# Drill press vise: product brief

**Who needs it, and why**
- Repair shops, school workshops and small machine shops that drill steel on a pillar drill. Work held by hand spins and injures people.
- We want a low, screw-operated vise that bolts to the drill table.

**Work it must hold**
- Pieces up to 110 mm across, in jaws at least 110 mm wide and 40 mm deep.
- Round bar of 5 to 10 mm, upright or lying, without rolling.
- A 25 mm drill must run out below the work without touching the vise. Chips must fall away.

**Use**
- At least 5 kN of clamping force from a 150 N hand force.
- Stays tight when the handle is released.
- No more than 30 handle turns from shut to fully open. The moving jaw follows the handle both ways.
- On tightening, the moving jaw lifts no more than 0.3 mm. It stays square within 0.5 mm across its width.

**Fit on the drill**
- Table with 14 mm T-slots running side to side, the first 140 mm behind the front edge. M12 bolts with ISO 7089 washers slide in along the slot, nuts already on.
- Footprint within 280 x 200 mm. Screw and handle may overhang the front edge.
- Work lies no more than 35 mm above the table.
- One person lifts it: 10 kg at most.

**Environment**
- Swarf, cutting oil, knocks, years without care.

**Volume and cost**
- 4,000 a year, at a factory cost of 45 euros or less.

**Our shop**
- A maker of machine accessories with turning, milling, grinding, presswork, welding and painting. Outside suppliers cover iron, steel and aluminium castings, forgings, cut sheet, heat treatment, plating, bearings and fasteners.

**Design reasoning**

## What the drill table and the hand decide

The work may lie only 35 mm above the table, and a 25 mm drill must come out below it. So the middle of the bed has to be open, and everything that guides the jaw must fit in about 30 mm of height.

The hand gives 150 N. I design for 7 kN of clamping force, which leaves room over the 5 kN asked for. The worst case is work gripped at the very top of the jaws: it bends the fixed jaw at its root and tips the moving jaw backward.

## Where the screw goes

| Choice | Option | Result |
|---|---|---|
| Screw position | Under the work, pulling the jaw | A 22 mm screw in the middle of a 49 mm slot leaves 13.5 mm each side; a 25 mm drill hits it |
| | **Behind the jaw, through a bridge, pushing** | Slot stays open; the screw overhangs the front, which is allowed |
| Thread lead | 3 mm | 110 / 3 = 37 turns; too slow |
| | 10 mm, two starts | Lead angle 9.3°, above the thread's friction angle of 7 to 9°; the thread no longer locks itself |
| | **5 mm, Tr22 x 5** | 128 / 5 = 26 turns; 4.7°, self-locking |
| Nut | Bronze bush | Another piece to machine and fit |
| | **Thread cut in the bridge** | About 9 MPa on the flanks; cheapest |
| Jaw guide | Dovetail | Angled cutters, a gib to adjust, corners that pack with chips |
| | **Tongue in the slot, keeper below** | Flat faces only |
| Frame | Welded steel | Plates to cut, jig, weld and relieve before the same machining |
| | **Iron casting** | Shape comes from the mould; ways and nut are good bearing surfaces |

The 45 euro aim settles the nut and the frame. At 4,000 a year, sand-casting patterns pay for themselves.

## From 150 N to 7 kN

The bar is 146 mm long. Slid to its end, it reaches 132.5 mm from the screw axis, so the torque is 150 N x 0.1325 m = 19.9 Nm. With friction at 0.135 in the thread and under the tip:

F = 19.9 Nm / (9.75 mm x tan 12.6° + 0.135 x 4.9 mm) = 7.0 kN

Friction of 0.15 to 0.12 gives 6.5 to 7.6 kN.

The flat tip pushes straight on the floor of a greased socket in the jaw, at 7,000 N / 170 mm² = 41 MPa. I harden the tip and leave out a thrust bearing.

To draw the jaw back, a bought set screw with a dog point drops into a groove near the tip. It has 0.5 mm of play on the opening side and 1.5 mm on the other, so it takes no clamping force. The groove's 9 mm core is the screw's weakest section: 7,000 N / 64 mm² = 110 MPa.

## A bed 30 mm high

From the ways down there are 11 mm of rail, 0.1 mm of clearance, a 7.94 mm keeper, a 1.6 mm washer and an 8 mm screw head. That leaves 1.4 mm above the table.

The tongue is 0.1 mm deeper than the rails are thick. The keeper can therefore be screwed up hard and the jaw still slides. The tongue also has 0.1 mm of side play over about 60 mm of length.

The tongue and keeper reach only 4.5 mm in front of the seat of a 12 mm jaw plate, so nothing stands out below the gripping face into the drill's path.

Along the body, the lengths add up: bridge 29, jaw 39, two plates 24, opening 128, fixed jaw 29; total 249 mm.

The fixed jaw is 23.5 mm thick at its root, and the slot leaves 71 mm of its width. Its stress is 7,000 N x 44.5 mm / (71 x 23.5² / 6 mm³), about 48 MPa. Grey iron breaks at around 200 MPa.

The screw axis is 46 mm above the table. Raising it to the middle of the plates, at 52 mm, would tip the jaw less, but the same bridge would then stand above the plates.

## Gripping faces

Iron jaws would dent, so each jaw gets a hardened steel plate, screwed on from behind. The fixed plate stands on the ground ways and covers the grinding wheel's 8 mm run-out. The moving plate rests on a ledge 0.5 mm above the ways, so it does not scrape them.

Two 90° grooves in the fixed plate hold round bar. The upright one is 8 mm wide and the level one 6 mm. The level one runs low, 37 mm above the table: near the top of the plate, at 63 mm, a 5 mm bar would lie 60.5 mm up, 25.5 mm too high.

## Pieces and processes

| Piece | Material | Process | What it asks of the shape |
|---|---|---|---|
| Body | Grey cast iron | Sand cast with ways down, one core; milled, thread cut on the lathe, ground, painted | 1.5° draft, 3 mm coves, 2.5 mm stock |
| Sliding jaw | Grey cast iron | Sand cast, milled, drilled, tapped, painted | Recesses open upward |
| Two jaw plates | C45 | Sawn flat bar, milled, tapped, face hardened, ground | Threads kept below the hard skin |
| Keeper | C45 | Laser cut, tumbled, zinc plated | Flat, rounded corners |
| Lead screw | C45 | Turned, cross-drilled, tip hardened, head chromed | Relief between thread and head |
| Tommy bar | C45 | Drawn rod, ends tapped, chromed | Straight, one diameter |
| Two knobs | C10C | Cold headed, thread rolled, chromed | Stud and head in one, no undercut |

Bought: eight M8 cap screws, four washers and the M8 dog-point set screw.

## Assembly

1. Stand the grooved plate on the ways and screw it to the fixed jaw.
2. Screw the plain plate to the sliding jaw.
3. Lower the tongue into the slot. Fit keeper, washers and screws from below, with thread lock.
4. Run the greased lead screw through the bridge into the socket.
5. Turn the set screw home in the groove, then back a quarter turn, with thread lock.
6. Fit one knob, pass the bar through the head, fit the other.

## Check against the brief

Release waits for the tests named below, for a costing against the 45 euros and for the buyer's answer on chips.

| Target | Verdict |
|---|---|
| Opening 110 mm | Met: 128 mm |
| Jaws 110 wide, 40 deep | Met: 125 mm; 44 mm on the moving plate, the shorter one |
| Round bar 5 to 10 mm | Met; the thickest lying bars rest on the edges of the groove, not its flanks |
| 25 mm drill | Met: 49 mm slot |
| Chips fall away | Met in part: they drop through the slot, but those on the ways must be brushed off. The ways have to stay flat to carry jaw and work, so I ask the buyer: is brushing them acceptable? |
| 5 kN from 150 N | Met by calculation: 6.5 kN at the higher friction, and still about 5.5 kN when work at the very top makes the guides rub |
| Stays tight | Met: 4.7° lead against at least 7° of friction |
| 30 turns | Met: 26 |
| Jaw follows handle | Met, with 0.5 mm end play |
| Lift 0.3 mm | To be tested: clearance allows about 0.12 mm, flexing adds to it |
| Square within 0.5 mm | To be tested: play allows 0.1 x 125 / 60 = 0.21 mm, flexing under load adds to it |
| Table bolts | Met: side slots 13.6 to 14.4 mm wide at the bolt, 131 mm behind the body's front; the knobs then turn about 20 mm in front of the table's edge |
| Footprint | Met: 249 x 176 mm, within 280 x 200 mm |
| Work height 35 mm | Met: 30 mm on the ways. The level groove's middle is 37 mm above the table, so that even a 5 mm bar lies at 37 - 5 / 2 = 34.5 mm. That bar is drilled where the upright groove, 4 mm deep, crosses the level one; elsewhere the fixed plate leaves room for only a 1 mm drill. To come through, the drill must reach 74.5 - 34.5 = 40 mm down between the plates, which calls for long drills in small sizes |
| 10 kg | To be tested: estimate 8.4 kg |
| Swarf, oil, knocks, years without care | Not shown: the coarse thread bears swarf, but the bare ways rust without oil, and neither nut nor guides can be adjusted. Rust, wear in swarf and oil, and knocks must be tested; if the nut wears out early, it needs a bush that can be replaced, with the screw and bridge raised to make room for it |
| 45 euros | Not costed; served by the nut in the iron, the plain tip, flat guides and standard screws |

**Weak spots I accept, all but the dog point**
- A worn nut means a new body. Only 2.75 mm of iron lies between its thread and the slot below.
- Forcing the handle against the open stop puts about 6.5 kN on the dog point, which bends it at roughly 1,000 MPa. This stays open: it needs a test and, if the point bends, a thicker set screw in a wider groove. It is also why the bar is no longer.
- The bolt slots flare to about 22 mm at the mouth, and each washer bears on only about 100 mm² of iron.
- Keeper and tongue clearances cannot be adjusted for wear.
- Work shorter than 49 mm along the jaws needs a support across the slot.
- Set back from the table's edge, the bar hits the table and must be worked in half turns.

design.py (build123d, millimetres) builds the pieces and their assembly, and ends with product, the parts list, where each made piece names the folder of its shop programs. Its other words: bodies: what moves as one, the first standing still; joins: how the copies of a body hold; joints: a tree, each at 0 in the pose drawn; holds_by: the pair that keeps a setting, or hand, or load; stops: copies that meet at the end of a range; loops: pins that close a linkage; order: each copy with the way it comes from, and how far; show: about six seconds of the product at work; stands: false if it is held, hung or bolted down; mounted: what a wall, door or bench holds; yearly: how many are made in a year; spec: the ratings, loads, sizes and flows of such a product; lead: screwed in along its way; tolerances: datums, sizes and fits that matter, by piece.

FILE: design.py
"""Drill press vise with 125 mm jaws. The screw runs along +y, from the bridge toward the fixed jaw."""
from math import cos, radians, sin, tan

from build123d import *


# Castings
DRAFT = 1.5
STOCK = 2.5  # left on cast faces that are machined
EDGE_R, JAW_EDGE_R = 2, 1.5
COVE_R = 3

# Body; y = 0 is the foot of the bridge
BODY_L = 250
BED_W = 122
WAY_Z = 30
FLANGE_W, FLANGE_END_W, FLANGE_T = 176, 131, 15
BOLT_Y, BOLT_SLOT_X = 131, 69
BOLT_SLOT_W, BOLT_SLOT_R = 14, 0.5  # for M12 table bolts with ISO 7089 washers, in 14 mm T-slots
FLARE_X, FLARE, FLARE_R = 78, 22, 8
BRIDGE_T, BRIDGE_Z, BRIDGE_TOP_W, SHOULDER_Z = 29, 71, 53, 48
SEAT_Y = 220  # seat of the fixed plate
JAW_TOP_Z = 69
BACK_LEAN = 10  # back of the fixed jaw
SLOT_W = 49
RUNNER_W, RUNNER_Z = 69, 19
CHANNEL_W, CHANNEL_Z, CORE_TAPER = 78, 10, 0.5
ROOF_Z, ROOF_RISE = 30.5, 1.5
RUNOUT_W, RUNOUT_DEPTH, RUNOUT_R = 8, 1.5, 1.5  # wheel run-out at each end of the ways; the fixed plate covers the far one

# Jaw plates; the fixed one stands on the ground ways, the moving one on a ledge of its jaw
PLATE_W, PLATE_T, PLATE_TOP_Z = 125, 12, 74.5
PLATE_SCREW_PITCH, PLATE_SCREW_Z = 72, 50
UPRIGHT_V = 4
LEVEL_V, LEVEL_V_Z = 3, 37  # low, so that even a 5 mm bar lies within 35 mm of the table
V_ROOT_R = 0.8
PLATE_SINK_D = 12  # keeps the threads below the hardened skin

# Sliding jaw; y = 0 is the seat of its plate
JAW_W, JAW_L = 119, 39
WALL_T, RIB_T = 13.5, 9
FOOT_Z, RIB_Z = 41.5, 44.5
BOSS_R, BOSS_DRAFT = 22, 5
TONGUE_L, TONGUE_TOP_Z, TONGUE_R = 56, 29, 1.2
PLAY = 0.1  # of the tongue in the slot, and of the keeper under the runners
RELIEF_W, RELIEF_DEPTH = 11, 2
LEDGE_L, LEDGE_Z = 4.5, WAY_Z + 0.5  # the tongue's nose carries the plate clear of the ways
UNDERCUT_W, UNDERCUT_DEPTH = 4.8, 0.5  # frees the plate's edge in the corner of the ledge
MOUTH_D, MOUTH_DEPTH = 23, 3
SOCKET_D, SOCKET_DEPTH = 16, 22  # packed with grease
RETAINER_Y = 11  # from the back of the boss

# Keeper; y = 0 is the seat of the moving plate
KEEPER_T, KEEPER_BACK = 7.94, -57.5
KEEPER_W, KEEPER_FRONT, KEEPER_R = 66, LEDGE_L, 3
# Work gripped high lifts the jaw's front and work gripped low its back, so a pair of screws stands at each
KEEPER_ROWS = ((32, -8), (28, -31))  # pitch and y; unequal, so the keeper fits one way only
KEEPER_THREAD, KEEPER_DRILL = 15, 19

# Lead screw, trapezoidal Tr22 x 5 to ISO 2902, right hand; the coarse fit 8H/8c bears swarf
SCREW_Z = 46
THREAD_D, PITCH, THREAD_L = 22, 5, 162
ROOT_D, ROOT_W, FLANK = 16.5, 1.8, 15
NUT_BORE, NUT_D = 17, 22.5  # cut in the bridge
NUT_SINK_D, NUT_SINK_ANGLE = 23, 118
HEAD_D, HEAD_L, HEAD_CHAMFER = 27, 42, 1.5
NECK_D, NECK_L, THREAD_CHAMFER = 16, 7.5, 2
TIP_D, TIP_L, TIP_CHAMFER = SOCKET_D - 0.3, 20, 0.5  # hardened, with its groove
GROOVE_D, GROOVE_W = 9, 7.5
END_PLAY = 0.5  # ahead of the dog point; the rest of the groove lies behind it, so that wear puts no clamping force on it
CROSS_D, CROSS_AT = 11.2, 14

# Tommy bar
BAR_D, BAR_L, BAR_DROOP = 11, 146, 22
KNOB_D, KNOB_H, KNOB_R = 18, 9, 4
STUD_D, STUD_CORE, STUD_L = 6, 5, 10
BAR_THREAD, BAR_DRILL, BAR_SINK_D = 12, 15, 8

# Bought screws
M8, M8_CORE, M8_CLEAR, M8_HEAD_D, M8_HEAD_H, M8_KEY = 8, 6.8, 9, 13, 8, 6
M8_PITCH, M6_PITCH, COUNTERBORE_D = 1.25, 1, 14
PLATE_SCREW_L, KEEPER_SCREW_L = 16, 20
FIXED_GRIP, MOVING_GRIP = 7, 5.5  # iron under the heads of the plate screws
WASHER_D, WASHER_BORE, WASHER_T = 16, 8.4, 1.6
RETAINER_L, RETAINER_KEY = 16, 4
DOG_D, DOG_L, DOG_GAP = 5.5, 4, 0.3  # run home in the groove, then a quarter of a turn back

GAP = 3

SLOPE = tan(radians(DRAFT))
JAW_Y = SEAT_Y - 2 * PLATE_T - GAP
STROKE = JAW_Y - JAW_L - BRIDGE_T
TONGUE_W, TONGUE_Z = SLOT_W - PLAY, RUNNER_Z - PLAY
SCREW_L = HEAD_L + NECK_L + THREAD_L + TIP_L
GROOVE_END = SCREW_L - SOCKET_DEPTH + RETAINER_Y + DOG_D / 2 + END_PLAY
NUT_SINK_TIP = (SCREW_Z + STOCK) * SLOPE + NUT_SINK_D / 2 / tan(radians(NUT_SINK_ANGLE / 2))
HEAD_Y = JAW_Y - JAW_L + SOCKET_DEPTH - SCREW_L
NUT_Y = HEAD_Y + HEAD_L + NECK_L - PITCH * BAR_DROOP / 360  # the nut's groove starts here, on its +x side
KEEPER_Z = TONGUE_Z - KEEPER_T
# The vise is bolted at the edge of the drill table, and the lower knob hangs below the table's top
KNOB_OUT, DROOP = BAR_L - HEAD_D / 2 + KNOB_H - KNOB_R, radians(BAR_DROOP)
TABLE_Z = round(KNOB_OUT * sin(DROOP) + (KNOB_D / 2 - KNOB_R) * cos(DROOP) + KNOB_R - SCREW_Z, 1)
SIDES = (-1, 1)
KEEPER_HOLES = [(s * pitch / 2, y) for pitch, y in KEEPER_ROWS for s in SIDES]
MIN_Z = (Align.CENTER, Align.CENTER, Align.MIN)
MAX_Z = (Align.CENTER, Align.CENTER, Align.MAX)


def facing(y, way):
    """The plane across the vise at y, facing along +y or -y."""
    return Plane((0, y, 0), x_dir=(-way, 0, 0), z_dir=(0, way, 0))


def creases(part, above):
    """The sharp edges of a casting that reach above a height."""
    found = []
    for edge in part.edges().filter_by(lambda e: e.bounding_box().max.Z > above):
        a, b = (face.normal_at(edge @ 0.5) for face in part.faces() if edge in face.edges())
        if a.get_angle(b) > 5:
            found.append(edge)
    return found


def thread_groove(root_d, crest_d):
    """One turn of a trapezoidal groove about z, from its root to a little past the crest."""
    depth = 1.2 * (crest_d - root_d) / 2
    mouth = ROOT_W / 2 + abs(depth) * tan(radians(FLANK))
    with BuildPart() as turn:
        with BuildLine():
            helix = Helix(PITCH, PITCH, root_d / 2)
        with BuildSketch(Plane.XZ), Locations((root_d / 2, 0)):
            Polygon((0, -ROOT_W / 2), (depth, -mouth), (depth, mouth), (0, ROOT_W / 2), align=None)
        sweep(path=helix, is_frenet=True)
    return turn.part


def body_pattern():
    """The outside of the body as cast, with stock under it, on the ways and on the plate seat."""
    top, seat, wall = WAY_Z + STOCK, SEAT_Y - STOCK, BED_W / 2
    with BuildPart() as pattern:
        # Outline with curved flanges
        with BuildSketch(Plane.XY.offset(-STOCK)):
            with BuildLine():
                rim = ThreePointArc((FLANGE_END_W / 2, 0), (FLANGE_W / 2, BODY_L / 2), (FLANGE_END_W / 2, BODY_L))
                Line(rim @ 0, (0, 0))
                Line(rim @ 1, (0, BODY_L))
                mirror(about=Plane.YZ)
            make_face()
        extrude(amount=BRIDGE_Z + 2 * STOCK, taper=DRAFT)
        # Section through flanges and bridge
        with BuildSketch(Plane.XZ) as section:
            with BuildLine():
                Polyline((0, -STOCK), (FLANGE_W, -STOCK), (FLANGE_W, FLANGE_T), (wall - FLANGE_T * SLOPE, FLANGE_T),
                         (wall - 2 * BRIDGE_Z * SLOPE, 2 * BRIDGE_Z), (0, 2 * BRIDGE_Z))
                mirror(about=Plane.YZ)
            make_face()
            fillet([v for v in section.vertices() if abs(v.X) < wall and abs(v.Y - FLANGE_T) < 0.01], COVE_R)
        extrude(amount=-BODY_L, mode=Mode.INTERSECT)
        # Side view: bridge, bed and fixed jaw
        with BuildSketch(Plane.YZ) as side:
            Polygon((-1, -STOCK), (BODY_L - 1, -STOCK), (BODY_L - 1 - JAW_TOP_Z * tan(radians(BACK_LEAN)), JAW_TOP_Z),
                    (seat + (JAW_TOP_Z - top) * SLOPE, JAW_TOP_Z), (seat, top), (BRIDGE_T, top),
                    (BRIDGE_T - (BRIDGE_Z - top) * SLOPE, BRIDGE_Z), (-1, BRIDGE_Z), align=None)
            fillet([v for v in side.vertices() if abs(v.Y - top) < 0.01], COVE_R)
        extrude(amount=FLANGE_W, both=True, mode=Mode.INTERSECT)
        # Shoulders of the bridge
        with BuildSketch(Plane.XZ):
            Polygon((wall, SHOULDER_Z), (wall, BRIDGE_Z), (BRIDGE_TOP_W / 2, BRIDGE_Z), align=None)
            mirror(about=Plane.YZ)
        extrude(amount=-BRIDGE_T, mode=Mode.SUBTRACT)
        fillet(creases(pattern.part, 0), EDGE_R)
        # Bolt slots, open to the side and at size half way up the flange; their edges are only broken, which leaves a seat for the washer
        with BuildSketch(Plane.XY.offset(-STOCK)) as slots:
            r = BOLT_SLOT_W / 2 - (FLANGE_T / 2 + STOCK) * SLOPE
            with BuildLine():
                end = CenterArc((BOLT_SLOT_X, BOLT_Y), r, 90, 180)
                a = PolarLine((FLARE_X, BOLT_Y + r), BOLT_SLOT_W, FLARE)
                b = PolarLine((FLARE_X, BOLT_Y - r), BOLT_SLOT_W, -FLARE)
                Line(end @ 0, a @ 0)
                Line(end @ 1, b @ 0)
                Line(a @ 1, b @ 1)
            make_face()
            fillet(slots.vertices().group_by(Axis.X)[1], FLARE_R)
            mirror(about=Plane.YZ)
        extrude(amount=FLANGE_T + COVE_R + STOCK, taper=-DRAFT, mode=Mode.SUBTRACT)
        fillet([e for e in creases(pattern.part, 0) if abs(e.center().Y - BOLT_Y) < BOLT_SLOT_W], BOLT_SLOT_R)
    return pattern.part


def channel_section():
    """The stepped channel under the body as it is cored, with stock on the runners and in the slot."""
    step, slot, ledge = RUNNER_W / 2 - STOCK, SLOT_W / 2 - STOCK, RUNNER_Z - STOCK
    with BuildSketch() as section:
        with BuildLine():
            Polyline((0, -STOCK), (CHANNEL_W / 2 + CORE_TAPER, -STOCK), (CHANNEL_W / 2, CHANNEL_Z), (step + CORE_TAPER, CHANNEL_Z),
                     (step, ledge), (slot + CORE_TAPER, ledge), (slot, ROOF_Z))
            mirror(about=Plane.YZ)
            ThreePointArc((slot, ROOF_Z), (0, ROOF_Z + ROOF_RISE), (-slot, ROOF_Z))
        make_face()
        fillet(section.vertices().filter_by_position(Axis.Y, 0, ROOF_Z + ROOF_RISE / 2), EDGE_R)
    return section.sketch


def make_body():
    with BuildPart() as body:
        add(body_pattern())
        extrude(Plane.XZ * channel_section(), BODY_L, dir=(0, 1, 0), mode=Mode.SUBTRACT)
        # Underside, runners for the keeper, and slot
        Box(2 * FLANGE_W, 3 * BODY_L, STOCK, align=MAX_Z, mode=Mode.SUBTRACT)
        Box(RUNNER_W, 3 * BODY_L, RUNNER_Z, align=MIN_Z, mode=Mode.SUBTRACT)
        Box(SLOT_W, 3 * BODY_L, ROOF_Z, align=MIN_Z, mode=Mode.SUBTRACT)
        # Ways and plate seat, with a run-out at each end
        with BuildSketch(Plane.YZ):
            with Locations((BRIDGE_T, WAY_Z)):
                Rectangle(SEAT_Y - BRIDGE_T, BRIDGE_Z, align=Align.MIN)
            with Locations(*[(y, WAY_Z - RUNOUT_DEPTH) for y in (BRIDGE_T, SEAT_Y - RUNOUT_W)]):
                RectangleRounded(RUNOUT_W, RUNOUT_W, RUNOUT_R, align=Align.MIN)
        extrude(amount=BED_W, both=True, mode=Mode.SUBTRACT)
        # The nut, countersunk where the screw goes in
        with Locations(facing(NUT_SINK_TIP, -1) * Pos(0, SCREW_Z)):
            Cone(0, NUT_SINK_TIP * tan(radians(NUT_SINK_ANGLE / 2)), NUT_SINK_TIP, align=MIN_Z, mode=Mode.SUBTRACT)
        with Locations(Pos(0, NUT_Y, SCREW_Z) * Rot(-90, 0, 0)):
            Cylinder(NUT_BORE / 2, BRIDGE_T - NUT_Y + 1, align=MIN_Z, mode=Mode.SUBTRACT)
            with Locations(*[(0, 0, k * PITCH) for k in range(BRIDGE_T // PITCH + 3)]):
                add(thread_groove(NUT_D, NUT_BORE), mode=Mode.SUBTRACT)
        # Screws of the fixed plate, sunk in the back of the jaw
        with Locations(facing(SEAT_Y + FIXED_GRIP, 1)), Locations(*[(s * PLATE_SCREW_PITCH / 2, PLATE_SCREW_Z) for s in SIDES]):
            Cylinder(M8_CLEAR / 2, FIXED_GRIP, align=MAX_Z, mode=Mode.SUBTRACT)
            Cylinder(COUNTERBORE_D / 2, BODY_L - SEAT_Y, align=MIN_Z, mode=Mode.SUBTRACT)
    return body.part


def jaw_pattern():
    """The sliding jaw as cast, parted under its soles, with stock on soles, tongue, ledge and plate seat."""
    parting, side = WAY_Z - STOCK, JAW_W / 2 - RIB_T
    # The recesses on both sides of the boss, with their coves
    with BuildPart() as recess:
        with BuildSketch(facing(0, -1)):
            with Locations((0, FOOT_Z)):
                Trapezoid(2 * (side + JAW_L * SLOPE), JAW_L, 90 - DRAFT, rotation=180, align=(Align.CENTER, Align.MAX))
            with BuildLine():
                boss = CenterArc((0, SCREW_Z), BOSS_R, BOSS_DRAFT, 180 - 2 * BOSS_DRAFT)
                right = PolarLine(boss @ 0, BOSS_R, BOSS_DRAFT - 90)
                left = PolarLine(boss @ 1, BOSS_R, -BOSS_DRAFT - 90)
                Line(right @ 1, left @ 1)
            make_face(mode=Mode.SUBTRACT)
        extrude(amount=TONGUE_L)
        split(bisect_by=Plane((0, -WALL_T, FOOT_Z), z_dir=(0, -1, SLOPE)))
        fillet([e for e in creases(recess.part, 0) if e.center().Y > -JAW_L and e.center().Z < JAW_TOP_Z], COVE_R)
    with BuildPart() as pattern:
        with BuildSketch(Plane.XY.offset(parting)), Locations((0, STOCK)):
            Rectangle(JAW_W, JAW_L + STOCK, align=(Align.CENTER, Align.MAX))
        extrude(amount=JAW_TOP_Z - parting, taper=DRAFT)
        # Sloping ribs at the sides
        with BuildSketch(Plane.YZ.offset(side - RIB_T), Plane.YZ.offset(RIB_T - side - JAW_W)):
            Polygon((-JAW_L, RIB_Z), (-WALL_T, JAW_TOP_Z), (-JAW_L, JAW_TOP_Z), align=None)
        extrude(amount=JAW_W, mode=Mode.SUBTRACT)
        add(recess, mode=Mode.SUBTRACT)
        fillet(creases(pattern.part, WAY_Z), JAW_EDGE_R)
        # Tongue
        with BuildSketch(Plane.XY.offset(parting)), Locations((0, LEDGE_L + STOCK)):
            Rectangle(TONGUE_W + 2 * STOCK, TONGUE_L + LEDGE_L + STOCK, align=(Align.CENTER, Align.MAX))
        extrude(amount=TONGUE_Z - WAY_Z, taper=DRAFT)
        # Its nose
        with BuildSketch(Plane.XY.offset(parting)):
            Rectangle(TONGUE_W + 2 * STOCK, 2 * (LEDGE_L + STOCK))
        extrude(amount=LEDGE_Z + STOCK - parting, taper=DRAFT)
        # Its top behind the jaw, with a rounded end and a cove
        with BuildSketch(Plane.YZ) as tail:
            Polygon((-TONGUE_L, parting), (-JAW_L + 1, parting), (-JAW_L + 1, WAY_Z + 1), (-JAW_L + 0.1, WAY_Z + 1),
                    (-JAW_L, TONGUE_TOP_Z), (-TONGUE_L, TONGUE_TOP_Z), align=None)
            fillet(tail.vertices().group_by(Axis.Y)[1], TONGUE_R)
        extrude(amount=TONGUE_W / 2 + 1, both=True)
    return pattern.part


def make_sliding_jaw():
    with BuildPart() as jaw:
        add(jaw_pattern())
        # Soles, reliefs and tongue
        with BuildSketch(Plane.XZ):
            with BuildLine():
                flank, relief = TONGUE_W / 2, TONGUE_W / 2 + RELIEF_W
                Polyline((0, TONGUE_Z), (flank, TONGUE_Z), (flank, WAY_Z + RELIEF_DEPTH), (relief, WAY_Z + RELIEF_DEPTH),
                         (relief, WAY_Z), (JAW_W, WAY_Z), (JAW_W, 2 * JAW_TOP_Z), (0, 2 * JAW_TOP_Z))
                mirror(about=Plane.YZ)
            make_face()
        extrude(amount=2 * JAW_L, both=True, mode=Mode.INTERSECT)
        # Plate seat with its ledge and undercut
        split(bisect_by=facing(LEDGE_L, -1))
        with BuildSketch(facing(0, 1)):
            Rectangle(2 * JAW_W, 2 * JAW_TOP_Z, align=(Align.CENTER, Align.MIN))
            Rectangle(TONGUE_W + RELIEF_W, LEDGE_Z, align=(Align.CENTER, Align.MIN), mode=Mode.SUBTRACT)
        extrude(amount=LEDGE_L, mode=Mode.SUBTRACT)
        with BuildSketch(facing(0, -1)), Locations((0, LEDGE_Z + UNDERCUT_W / 2)):
            SlotCenterToCenter(TONGUE_W + RELIEF_W, UNDERCUT_W)
        extrude(amount=UNDERCUT_DEPTH, mode=Mode.SUBTRACT)
        # Socket for the lead screw, and the tapped hole of its retaining screw
        with Locations(facing(SOCKET_DEPTH - JAW_L, -1) * Pos(0, SCREW_Z)):
            Cylinder(SOCKET_D / 2, SOCKET_DEPTH, align=MIN_Z, mode=Mode.SUBTRACT)
        with Locations(facing(MOUTH_DEPTH - JAW_L, -1) * Pos(0, SCREW_Z)):
            Cylinder(MOUTH_D / 2, MOUTH_DEPTH, align=MIN_Z, mode=Mode.SUBTRACT)
        with Locations((0, RETAINER_Y - JAW_L, SCREW_Z)):
            Cylinder(M8 / 2, JAW_TOP_Z, align=MIN_Z, mode=Mode.SUBTRACT)
        # Sunk screws of the plate
        with Locations(facing(-MOVING_GRIP, -1)), Locations(*[(s * PLATE_SCREW_PITCH / 2, PLATE_SCREW_Z) for s in SIDES]):
            Cylinder(M8_CLEAR / 2, MOVING_GRIP, align=MAX_Z, mode=Mode.SUBTRACT)
            Cylinder(COUNTERBORE_D / 2, WALL_T, align=MIN_Z, mode=Mode.SUBTRACT)
        # Tapped holes for the keeper
        with Locations(*[(x, y, TONGUE_Z) for x, y in KEEPER_HOLES]):
            Cylinder(M8 / 2, KEEPER_THREAD, align=MIN_Z, mode=Mode.SUBTRACT)
            Cylinder(M8_CORE / 2, KEEPER_DRILL, align=MIN_Z, mode=Mode.SUBTRACT)
    return jaw.part


def plate_blank(foot):
    """A jaw plate with two tapped holes, which stands at the height foot; it grips at y = 0."""
    with BuildPart() as plate:
        with BuildSketch(Plane.XZ):
            Rectangle(PLATE_W, PLATE_TOP_Z - foot, align=(Align.CENTER, Align.MIN))
        extrude(amount=-PLATE_T)
        with Locations(Plane.XZ), Locations(*[(s * PLATE_SCREW_PITCH / 2, PLATE_SCREW_Z - foot) for s in SIDES]):
            CounterSinkHole(M8 / 2, PLATE_SINK_D / 2, counter_sink_angle=90)
    return plate.part


def make_moving_plate():
    return plate_blank(LEDGE_Z)


def make_fixed_plate():
    with BuildPart() as plate:
        add(plate_blank(WAY_Z))
        # 90 degree V-grooves for round work
        level = Plane((-PLATE_W / 2, 0, LEVEL_V_Z - WAY_Z), x_dir=(0, 0, -1), z_dir=(1, 0, 0))
        for plane, depth in ((Plane.XY, UPRIGHT_V), (level, LEVEL_V)):
            with BuildSketch(plane) as vee:
                Polygon((-depth, 0), (depth, 0), (0, depth), align=None)
                fillet(vee.vertices().sort_by(Axis.Y)[-1], V_ROOT_R)
            extrude(amount=PLATE_W, mode=Mode.SUBTRACT)
    return plate.part


def make_keeper():
    with BuildPart() as keeper:
        with BuildSketch():
            with Locations((0, KEEPER_BACK)):
                RectangleRounded(KEEPER_W, KEEPER_FRONT - KEEPER_BACK, KEEPER_R, align=(Align.CENTER, Align.MIN))
            with Locations(*KEEPER_HOLES):
                Circle(M8_CLEAR / 2, mode=Mode.SUBTRACT)
        extrude(amount=KEEPER_T)
    return keeper.part


def make_lead_screw():
    """Along z from the end of its head."""
    # The lathe's centre hole stays in the tip and is not drawn
    start, end = HEAD_L + NECK_L, SCREW_L - TIP_L
    head, neck, crest, tip, groove = HEAD_D / 2, NECK_D / 2, THREAD_D / 2, TIP_D / 2, GROOVE_D / 2
    with BuildPart() as screw:
        with BuildSketch(Plane.XZ) as half:
            Polygon((0, 0), (head, 0), (head, HEAD_L), (neck, HEAD_L), (neck, start), (crest, start), (crest, end), (tip, end),
                    (tip, GROOVE_END - GROOVE_W), (groove, GROOVE_END - GROOVE_W), (groove, GROOVE_END), (tip, GROOVE_END),
                    (tip, SCREW_L), (0, SCREW_L), align=None)
            chamfer(half.vertices().filter_by_position(Axis.X, head, head), HEAD_CHAMFER)
            chamfer(half.vertices().filter_by_position(Axis.X, crest, crest), THREAD_CHAMFER)
            chamfer(half.vertices().group_by(Axis.Y)[-1].sort_by(Axis.X)[-1], TIP_CHAMFER)
        revolve(axis=Axis.Z)
        with Locations(*[(0, 0, start + (k - 0.5) * PITCH) for k in range(THREAD_L // PITCH + 2)]):
            add(thread_groove(ROOT_D, THREAD_D), mode=Mode.SUBTRACT)
        with Locations((0, 0, CROSS_AT)):
            Cylinder(CROSS_D / 2, 2 * HEAD_D, rotation=(0, 90, 0), mode=Mode.SUBTRACT)
    return screw.part


def make_tommy_bar():
    with BuildPart() as bar:
        Cylinder(BAR_D / 2, BAR_L, align=MIN_Z)
        # Tapped for the knobs, which go in with thread lock
        with Locations(Plane.XY, Plane((0, 0, BAR_L), z_dir=(0, 0, -1))):
            Cone(BAR_SINK_D / 2, 0, BAR_SINK_D / 2, align=MIN_Z, mode=Mode.SUBTRACT)
            Cylinder(STUD_D / 2, BAR_THREAD, align=MIN_Z, mode=Mode.SUBTRACT)
            Cylinder(STUD_CORE / 2, BAR_DRILL, align=MIN_Z, mode=Mode.SUBTRACT)
    return bar.part

def make_knob():
    with BuildPart() as knob:
        Cylinder(KNOB_D / 2, KNOB_H, align=MIN_Z)
        fillet(knob.edges().filter_by(GeomType.CIRCLE), KNOB_R)
        Cylinder(STUD_D / 2, STUD_L, align=MAX_Z)
    return knob.part

def make_cap_screw(length):
    with BuildPart() as screw:
        Cylinder(M8_HEAD_D / 2, M8_HEAD_H, align=MIN_Z)
        chamfer(screw.edges().sort_by(Axis.Z)[-1], 0.7)
        Cylinder(M8 / 2, length, align=MAX_Z)
        with BuildSketch(Plane.XY.offset(M8_HEAD_H)):
            RegularPolygon(M8_KEY / 2, 6, major_radius=False)
        extrude(amount=-M8_HEAD_H / 2, mode=Mode.SUBTRACT)
    return screw.part


def make_washer():
    with BuildPart() as washer:
        Cylinder(WASHER_D / 2, WASHER_T, align=MIN_Z)
        Hole(WASHER_BORE / 2)
    return washer.part


def make_retaining_screw():
    """Set screw with a long dog point, ISO 4028, standing on its point."""
    with BuildPart() as screw:
        Cylinder(DOG_D / 2, DOG_L, align=MIN_Z)
        with Locations((0, 0, DOG_L)):
            Cylinder(M8 / 2, RETAINER_L - DOG_L, align=MIN_Z)
        with BuildSketch(Plane.XY.offset(RETAINER_L)):
            RegularPolygon(RETAINER_KEY / 2, 6, major_radius=False)
        extrude(amount=-RETAINER_KEY, mode=Mode.SUBTRACT)
    return screw.part


AXIS_Z = TABLE_Z + SCREW_Z
SCREW_PLACE = Pos(0, HEAD_Y, AXIS_Z) * Rot(0, BAR_DROOP, 0) * Rot(-90, 0, 0)
BAR_PLACE = SCREW_PLACE * Pos(-HEAD_D / 2, 0, CROSS_AT) * Rot(0, 90, 0)

if __name__ == "__main__":
    plate_screw, keeper_screw = make_cap_screw(PLATE_SCREW_L), make_cap_screw(KEEPER_SCREW_L)
    washer, knob = make_washer(), make_knob()
    plate_holes = [Pos(s * PLATE_SCREW_PITCH / 2, 0, TABLE_Z + PLATE_SCREW_Z) for s in SIDES]
    keeper_holes = [Pos(x, JAW_Y + y, TABLE_Z + KEEPER_Z) * Rot(180, 0, 0) for x, y in KEEPER_HOLES]
    assembly = Compound(children=[
        Pos(0, 0, TABLE_Z) * make_body(),  # Body-1
        Pos(0, SEAT_Y - PLATE_T, TABLE_Z + WAY_Z) * make_fixed_plate(),  # Fixed plate-1
        *[hole * Pos(0, SEAT_Y + FIXED_GRIP) * Rot(-90, 0, 0) * plate_screw for hole in plate_holes],  # Plate screw
        Pos(0, JAW_Y, TABLE_Z) * make_sliding_jaw(),  # Sliding jaw-1
        Pos(0, JAW_Y + PLATE_T, TABLE_Z + LEDGE_Z) * Rot(0, 0, 180) * make_moving_plate(),  # Moving plate-1
        *[hole * Pos(0, JAW_Y - MOVING_GRIP) * Rot(90, 0, 0) * plate_screw for hole in plate_holes],  # Plate screw
        Pos(0, JAW_Y, TABLE_Z + KEEPER_Z) * make_keeper(),  # Keeper-1
        *[hole * washer for hole in keeper_holes],  # Washer
        *[hole * Pos(0, 0, WASHER_T) * keeper_screw for hole in keeper_holes],  # Keeper screw
        SCREW_PLACE * make_lead_screw(),  # Lead screw-1
        Pos(0, JAW_Y - JAW_L + RETAINER_Y, AXIS_Z + GROOVE_D / 2 + DOG_GAP) * make_retaining_screw(),  # Retaining screw, thread lock-1
        BAR_PLACE * make_tommy_bar(),  # Tommy bar-1
        BAR_PLACE * Rot(180, 0, 0) * knob,  # Knob-1
        BAR_PLACE * Pos(0, 0, BAR_L) * knob,  # Knob-2
    ])


def thread(male, d, pitch, start, end):
    return {"male": male, "d": d, "pitch": pitch, "from": start, "to": end}


KEEPER_SCREWS, WASHERS = ([f"{name}-{k + 1}" for k in range(len(KEEPER_HOLES))] for name in ("Keeper screw", "Washer"))
TEAL = "#17708a paint"
ALONG_BAR = Plane(BAR_PLACE).z_dir
CLAMP_FORCE = 7000  # newtons, with 150 N at the end of the bar
RAIL_Z = (RUNNER_Z + WAY_Z) / 2
TURN = 360 / PITCH  # degrees of the screw for 1 mm of the jaw

product = {
    "name": "Drill press vise",
    "yearly": 4000,
    "pieces": {
        # Only the cast faces are painted: ways, soles, seats and threads are masked, and stay bright and oiled
        "Body": {"folder": "body", "material": "cast iron", "finish": TEAL},
        "Sliding jaw": {"folder": "sliding_jaw", "material": "cast iron", "finish": TEAL},
        "Fixed plate": {"folder": "fixed_plate", "material": "steel C45", "finish": "ground steel"},
        "Moving plate": {"folder": "moving_plate", "material": "steel C45", "finish": "ground steel"},
        "Keeper": {"folder": "keeper", "material": "steel C45", "finish": "zinc steel"},
        # The screw's thread and tip are masked, and stay bright and greased
        "Lead screw": {"folder": "lead_screw", "material": "steel C45", "finish": "chrome"},
        "Tommy bar": {"folder": "tommy_bar", "material": "steel C45", "finish": "chrome",
                      "threads": [thread(False, STUD_D, M6_PITCH, [0, 0, 0], [0, 0, BAR_THREAD]),
                                  thread(False, STUD_D, M6_PITCH, [0, 0, BAR_L], [0, 0, BAR_L - BAR_THREAD])]},
        "Knob": {"folder": "knob", "material": "cold-heading steel C10C", "finish": "chrome",
                 "threads": [thread(True, STUD_D, M6_PITCH, [0, 0, -M6_PITCH], [0, 0, -STUD_L])]},
        "Plate screw": {"bought": f"ISO4762 M8x{PLATE_SCREW_L}", "finish": "blackened steel"},
        "Keeper screw": {"bought": f"ISO4762 M8x{KEEPER_SCREW_L}", "finish": "blackened steel"},
        "Washer": {"bought": "ISO7089 M8"},
        "Retaining screw, thread lock": {"bought": f"dog point set screw ISO 4028 M8x{RETAINER_L}, 45H", "finish": "blackened steel",
                                         "material": "steel", "grams": 4.2,
                                         "threads": [thread(True, M8, M8_PITCH, [0, 0, RETAINER_L], [0, 0, DOG_L])]},
    },
    "bodies": {
        "frame": ["Body-1", "Fixed plate-1", "Plate screw-1", "Plate screw-2"],
        "jaw": ["Sliding jaw-1", "Moving plate-1", "Plate screw-3", "Plate screw-4", "Keeper-1", *WASHERS, *KEEPER_SCREWS,
                "Retaining screw, thread lock-1"],
        "screw": ["Lead screw-1"],
        "bar": ["Tommy bar-1", "Knob-1", "Knob-2"],
    },
    "joins": [["Retaining screw, thread lock-1", "Sliding jaw-1", "glue"], ["Knob-1", "Tommy bar-1", "glue"], ["Knob-2", "Tommy bar-1", "glue"],
              *[[screw, "Sliding jaw-1", "glue"] for screw in KEEPER_SCREWS]],
    "joints": [
        {"name": "jaw", "type": "slide", "on": "frame", "moves": "jaw", "at": [0, JAW_Y, TABLE_Z + WAY_Z], "axis": [0, 1, 0], "range": [-STROKE, GAP]},
        # The thread locks itself under load; with nothing clamped, the bar's weight turns it until the bar hangs down
        {"name": "screw", "type": "screw", "pitch": PITCH, "on": "frame", "moves": "screw", "at": [0, BRIDGE_T / 2, AXIS_Z], "axis": [0, 1, 0],
         "range": [-STROKE * TURN, GAP * TURN]},
        {"name": "bar", "type": "slide", "on": "screw", "moves": "bar", "at": [0, HEAD_Y + CROSS_AT, AXIS_Z], "axis": ALONG_BAR,
         "range": [HEAD_D - BAR_L, 0], "holds_by": "hand"},
    ],
    # The tip pushes the jaw shut and the dog point draws it open, with 0.5 of end play between the two
    "loops": [{"between": ["jaw", "screw"], "at": [0, JAW_Y - JAW_L + RETAINER_Y, AXIS_Z], "axis": [0, 1, 0]}],
    "stops": [
        {"joint": "jaw", "at": GAP, "between": ["Moving plate-1", "Fixed plate-1"]},
        {"joint": "jaw", "at": -STROKE, "between": ["Sliding jaw-1", "Body-1"]},
        {"joint": "bar", "at": 0, "between": ["Knob-1", "Lead screw-1"]},
        {"joint": "bar", "at": HEAD_D - BAR_L, "between": ["Knob-2", "Lead screw-1"]},
    ],
    "order": [
        {"put": ["Body-1"]},
        {"put": ["Fixed plate-1"], "from": [0, 0, 1], "travel": 50},
        {"put": ["Plate screw-1", "Plate screw-2"], "from": [0, 1, 0], "travel": 40},
        {"group": "jaw", "steps": [
            {"put": ["Sliding jaw-1"]},
            {"put": ["Moving plate-1"], "from": [0, 1, 0], "travel": 20},
            {"put": ["Plate screw-3", "Plate screw-4"], "from": [0, -1, 0], "travel": 50},
        ]},
        {"put": ["@jaw"], "from": [0, 0, 1], "travel": 70},
        {"put": ["Keeper-1"], "from": [0, 0, -1], "travel": 30},
        {"put": WASHERS, "from": [0, 0, -1], "travel": 30},
        {"put": KEEPER_SCREWS, "from": [0, 0, -1], "travel": 40},
        {"put": ["Lead screw-1"], "from": [0, -1, 0], "travel": 185, "lead": PITCH, "at": [0, 0, AXIS_Z]},
        {"put": ["Retaining screw, thread lock-1"], "from": [0, 0, 1], "travel": 30},
        {"group": "bar", "steps": [{"put": ["Tommy bar-1"]}, {"put": ["Knob-1"], "from": -ALONG_BAR, "travel": 20}]},
        {"put": ["@bar"], "from": -ALONG_BAR, "travel": BAR_L + 10},
        {"put": ["Knob-2"], "from": ALONG_BAR, "travel": 20},
    ],
    "show": [
        {"move": {"bar": (HEAD_D - BAR_L) / 2}, "seconds": 0.5},
        {"move": {"screw": -70 * TURN}, "seconds": 3},
        {"move": {"screw": GAP * TURN}, "seconds": 3},
    ],
    # Bolted down in use; it also stands by itself on its underside, with the bar over the table's edge
    "stands": False,
    "mounted": ["Body-1"],
    "tolerances": {
        "Body": {"datums": [[CHANNEL_W / 2, BOLT_Y, WAY_Z], [SLOT_W / 2, BOLT_Y, RAIL_Z], [0, SEAT_Y, PLATE_SCREW_Z]],
                 "features": [{"at": [BED_W / 2, BRIDGE_T, 0], "place": 0.025},
                              {"at": [(SLOT_W + RUNNER_W) / 4, BOLT_Y, RUNNER_Z], "place": 0.02},
                              {"at": [-SLOT_W / 2, BOLT_Y, RAIL_Z], "place": 0.02}]},
        "Sliding jaw": {"datums": [[JAW_W / 2 - RIB_T, -JAW_L / 2, WAY_Z], [TONGUE_W / 2, -JAW_L / 2, RAIL_Z], [0, 0, PLATE_SCREW_Z]],
                        "features": [{"at": [0, -JAW_L / 2, TONGUE_Z], "place": 0.02},
                                     {"at": [-TONGUE_W / 2, -JAW_L / 2, RAIL_Z], "place": 0.02}]},
    },
    "spec": {
        "work": [{"drive": "screw", "by": "arm", "out": "jaw", "travel": STROKE + GAP, "newtons": CLAMP_FORCE}],
        "loads": [{"on": "Fixed plate-1", "newtons": CLAMP_FORCE, "way": [0, 1, 0]},
                  {"on": "Moving plate-1", "newtons": CLAMP_FORCE, "way": [0, -1, 0]},
                  {"joint": "screw", "newton_metres": 20}],
    },
}
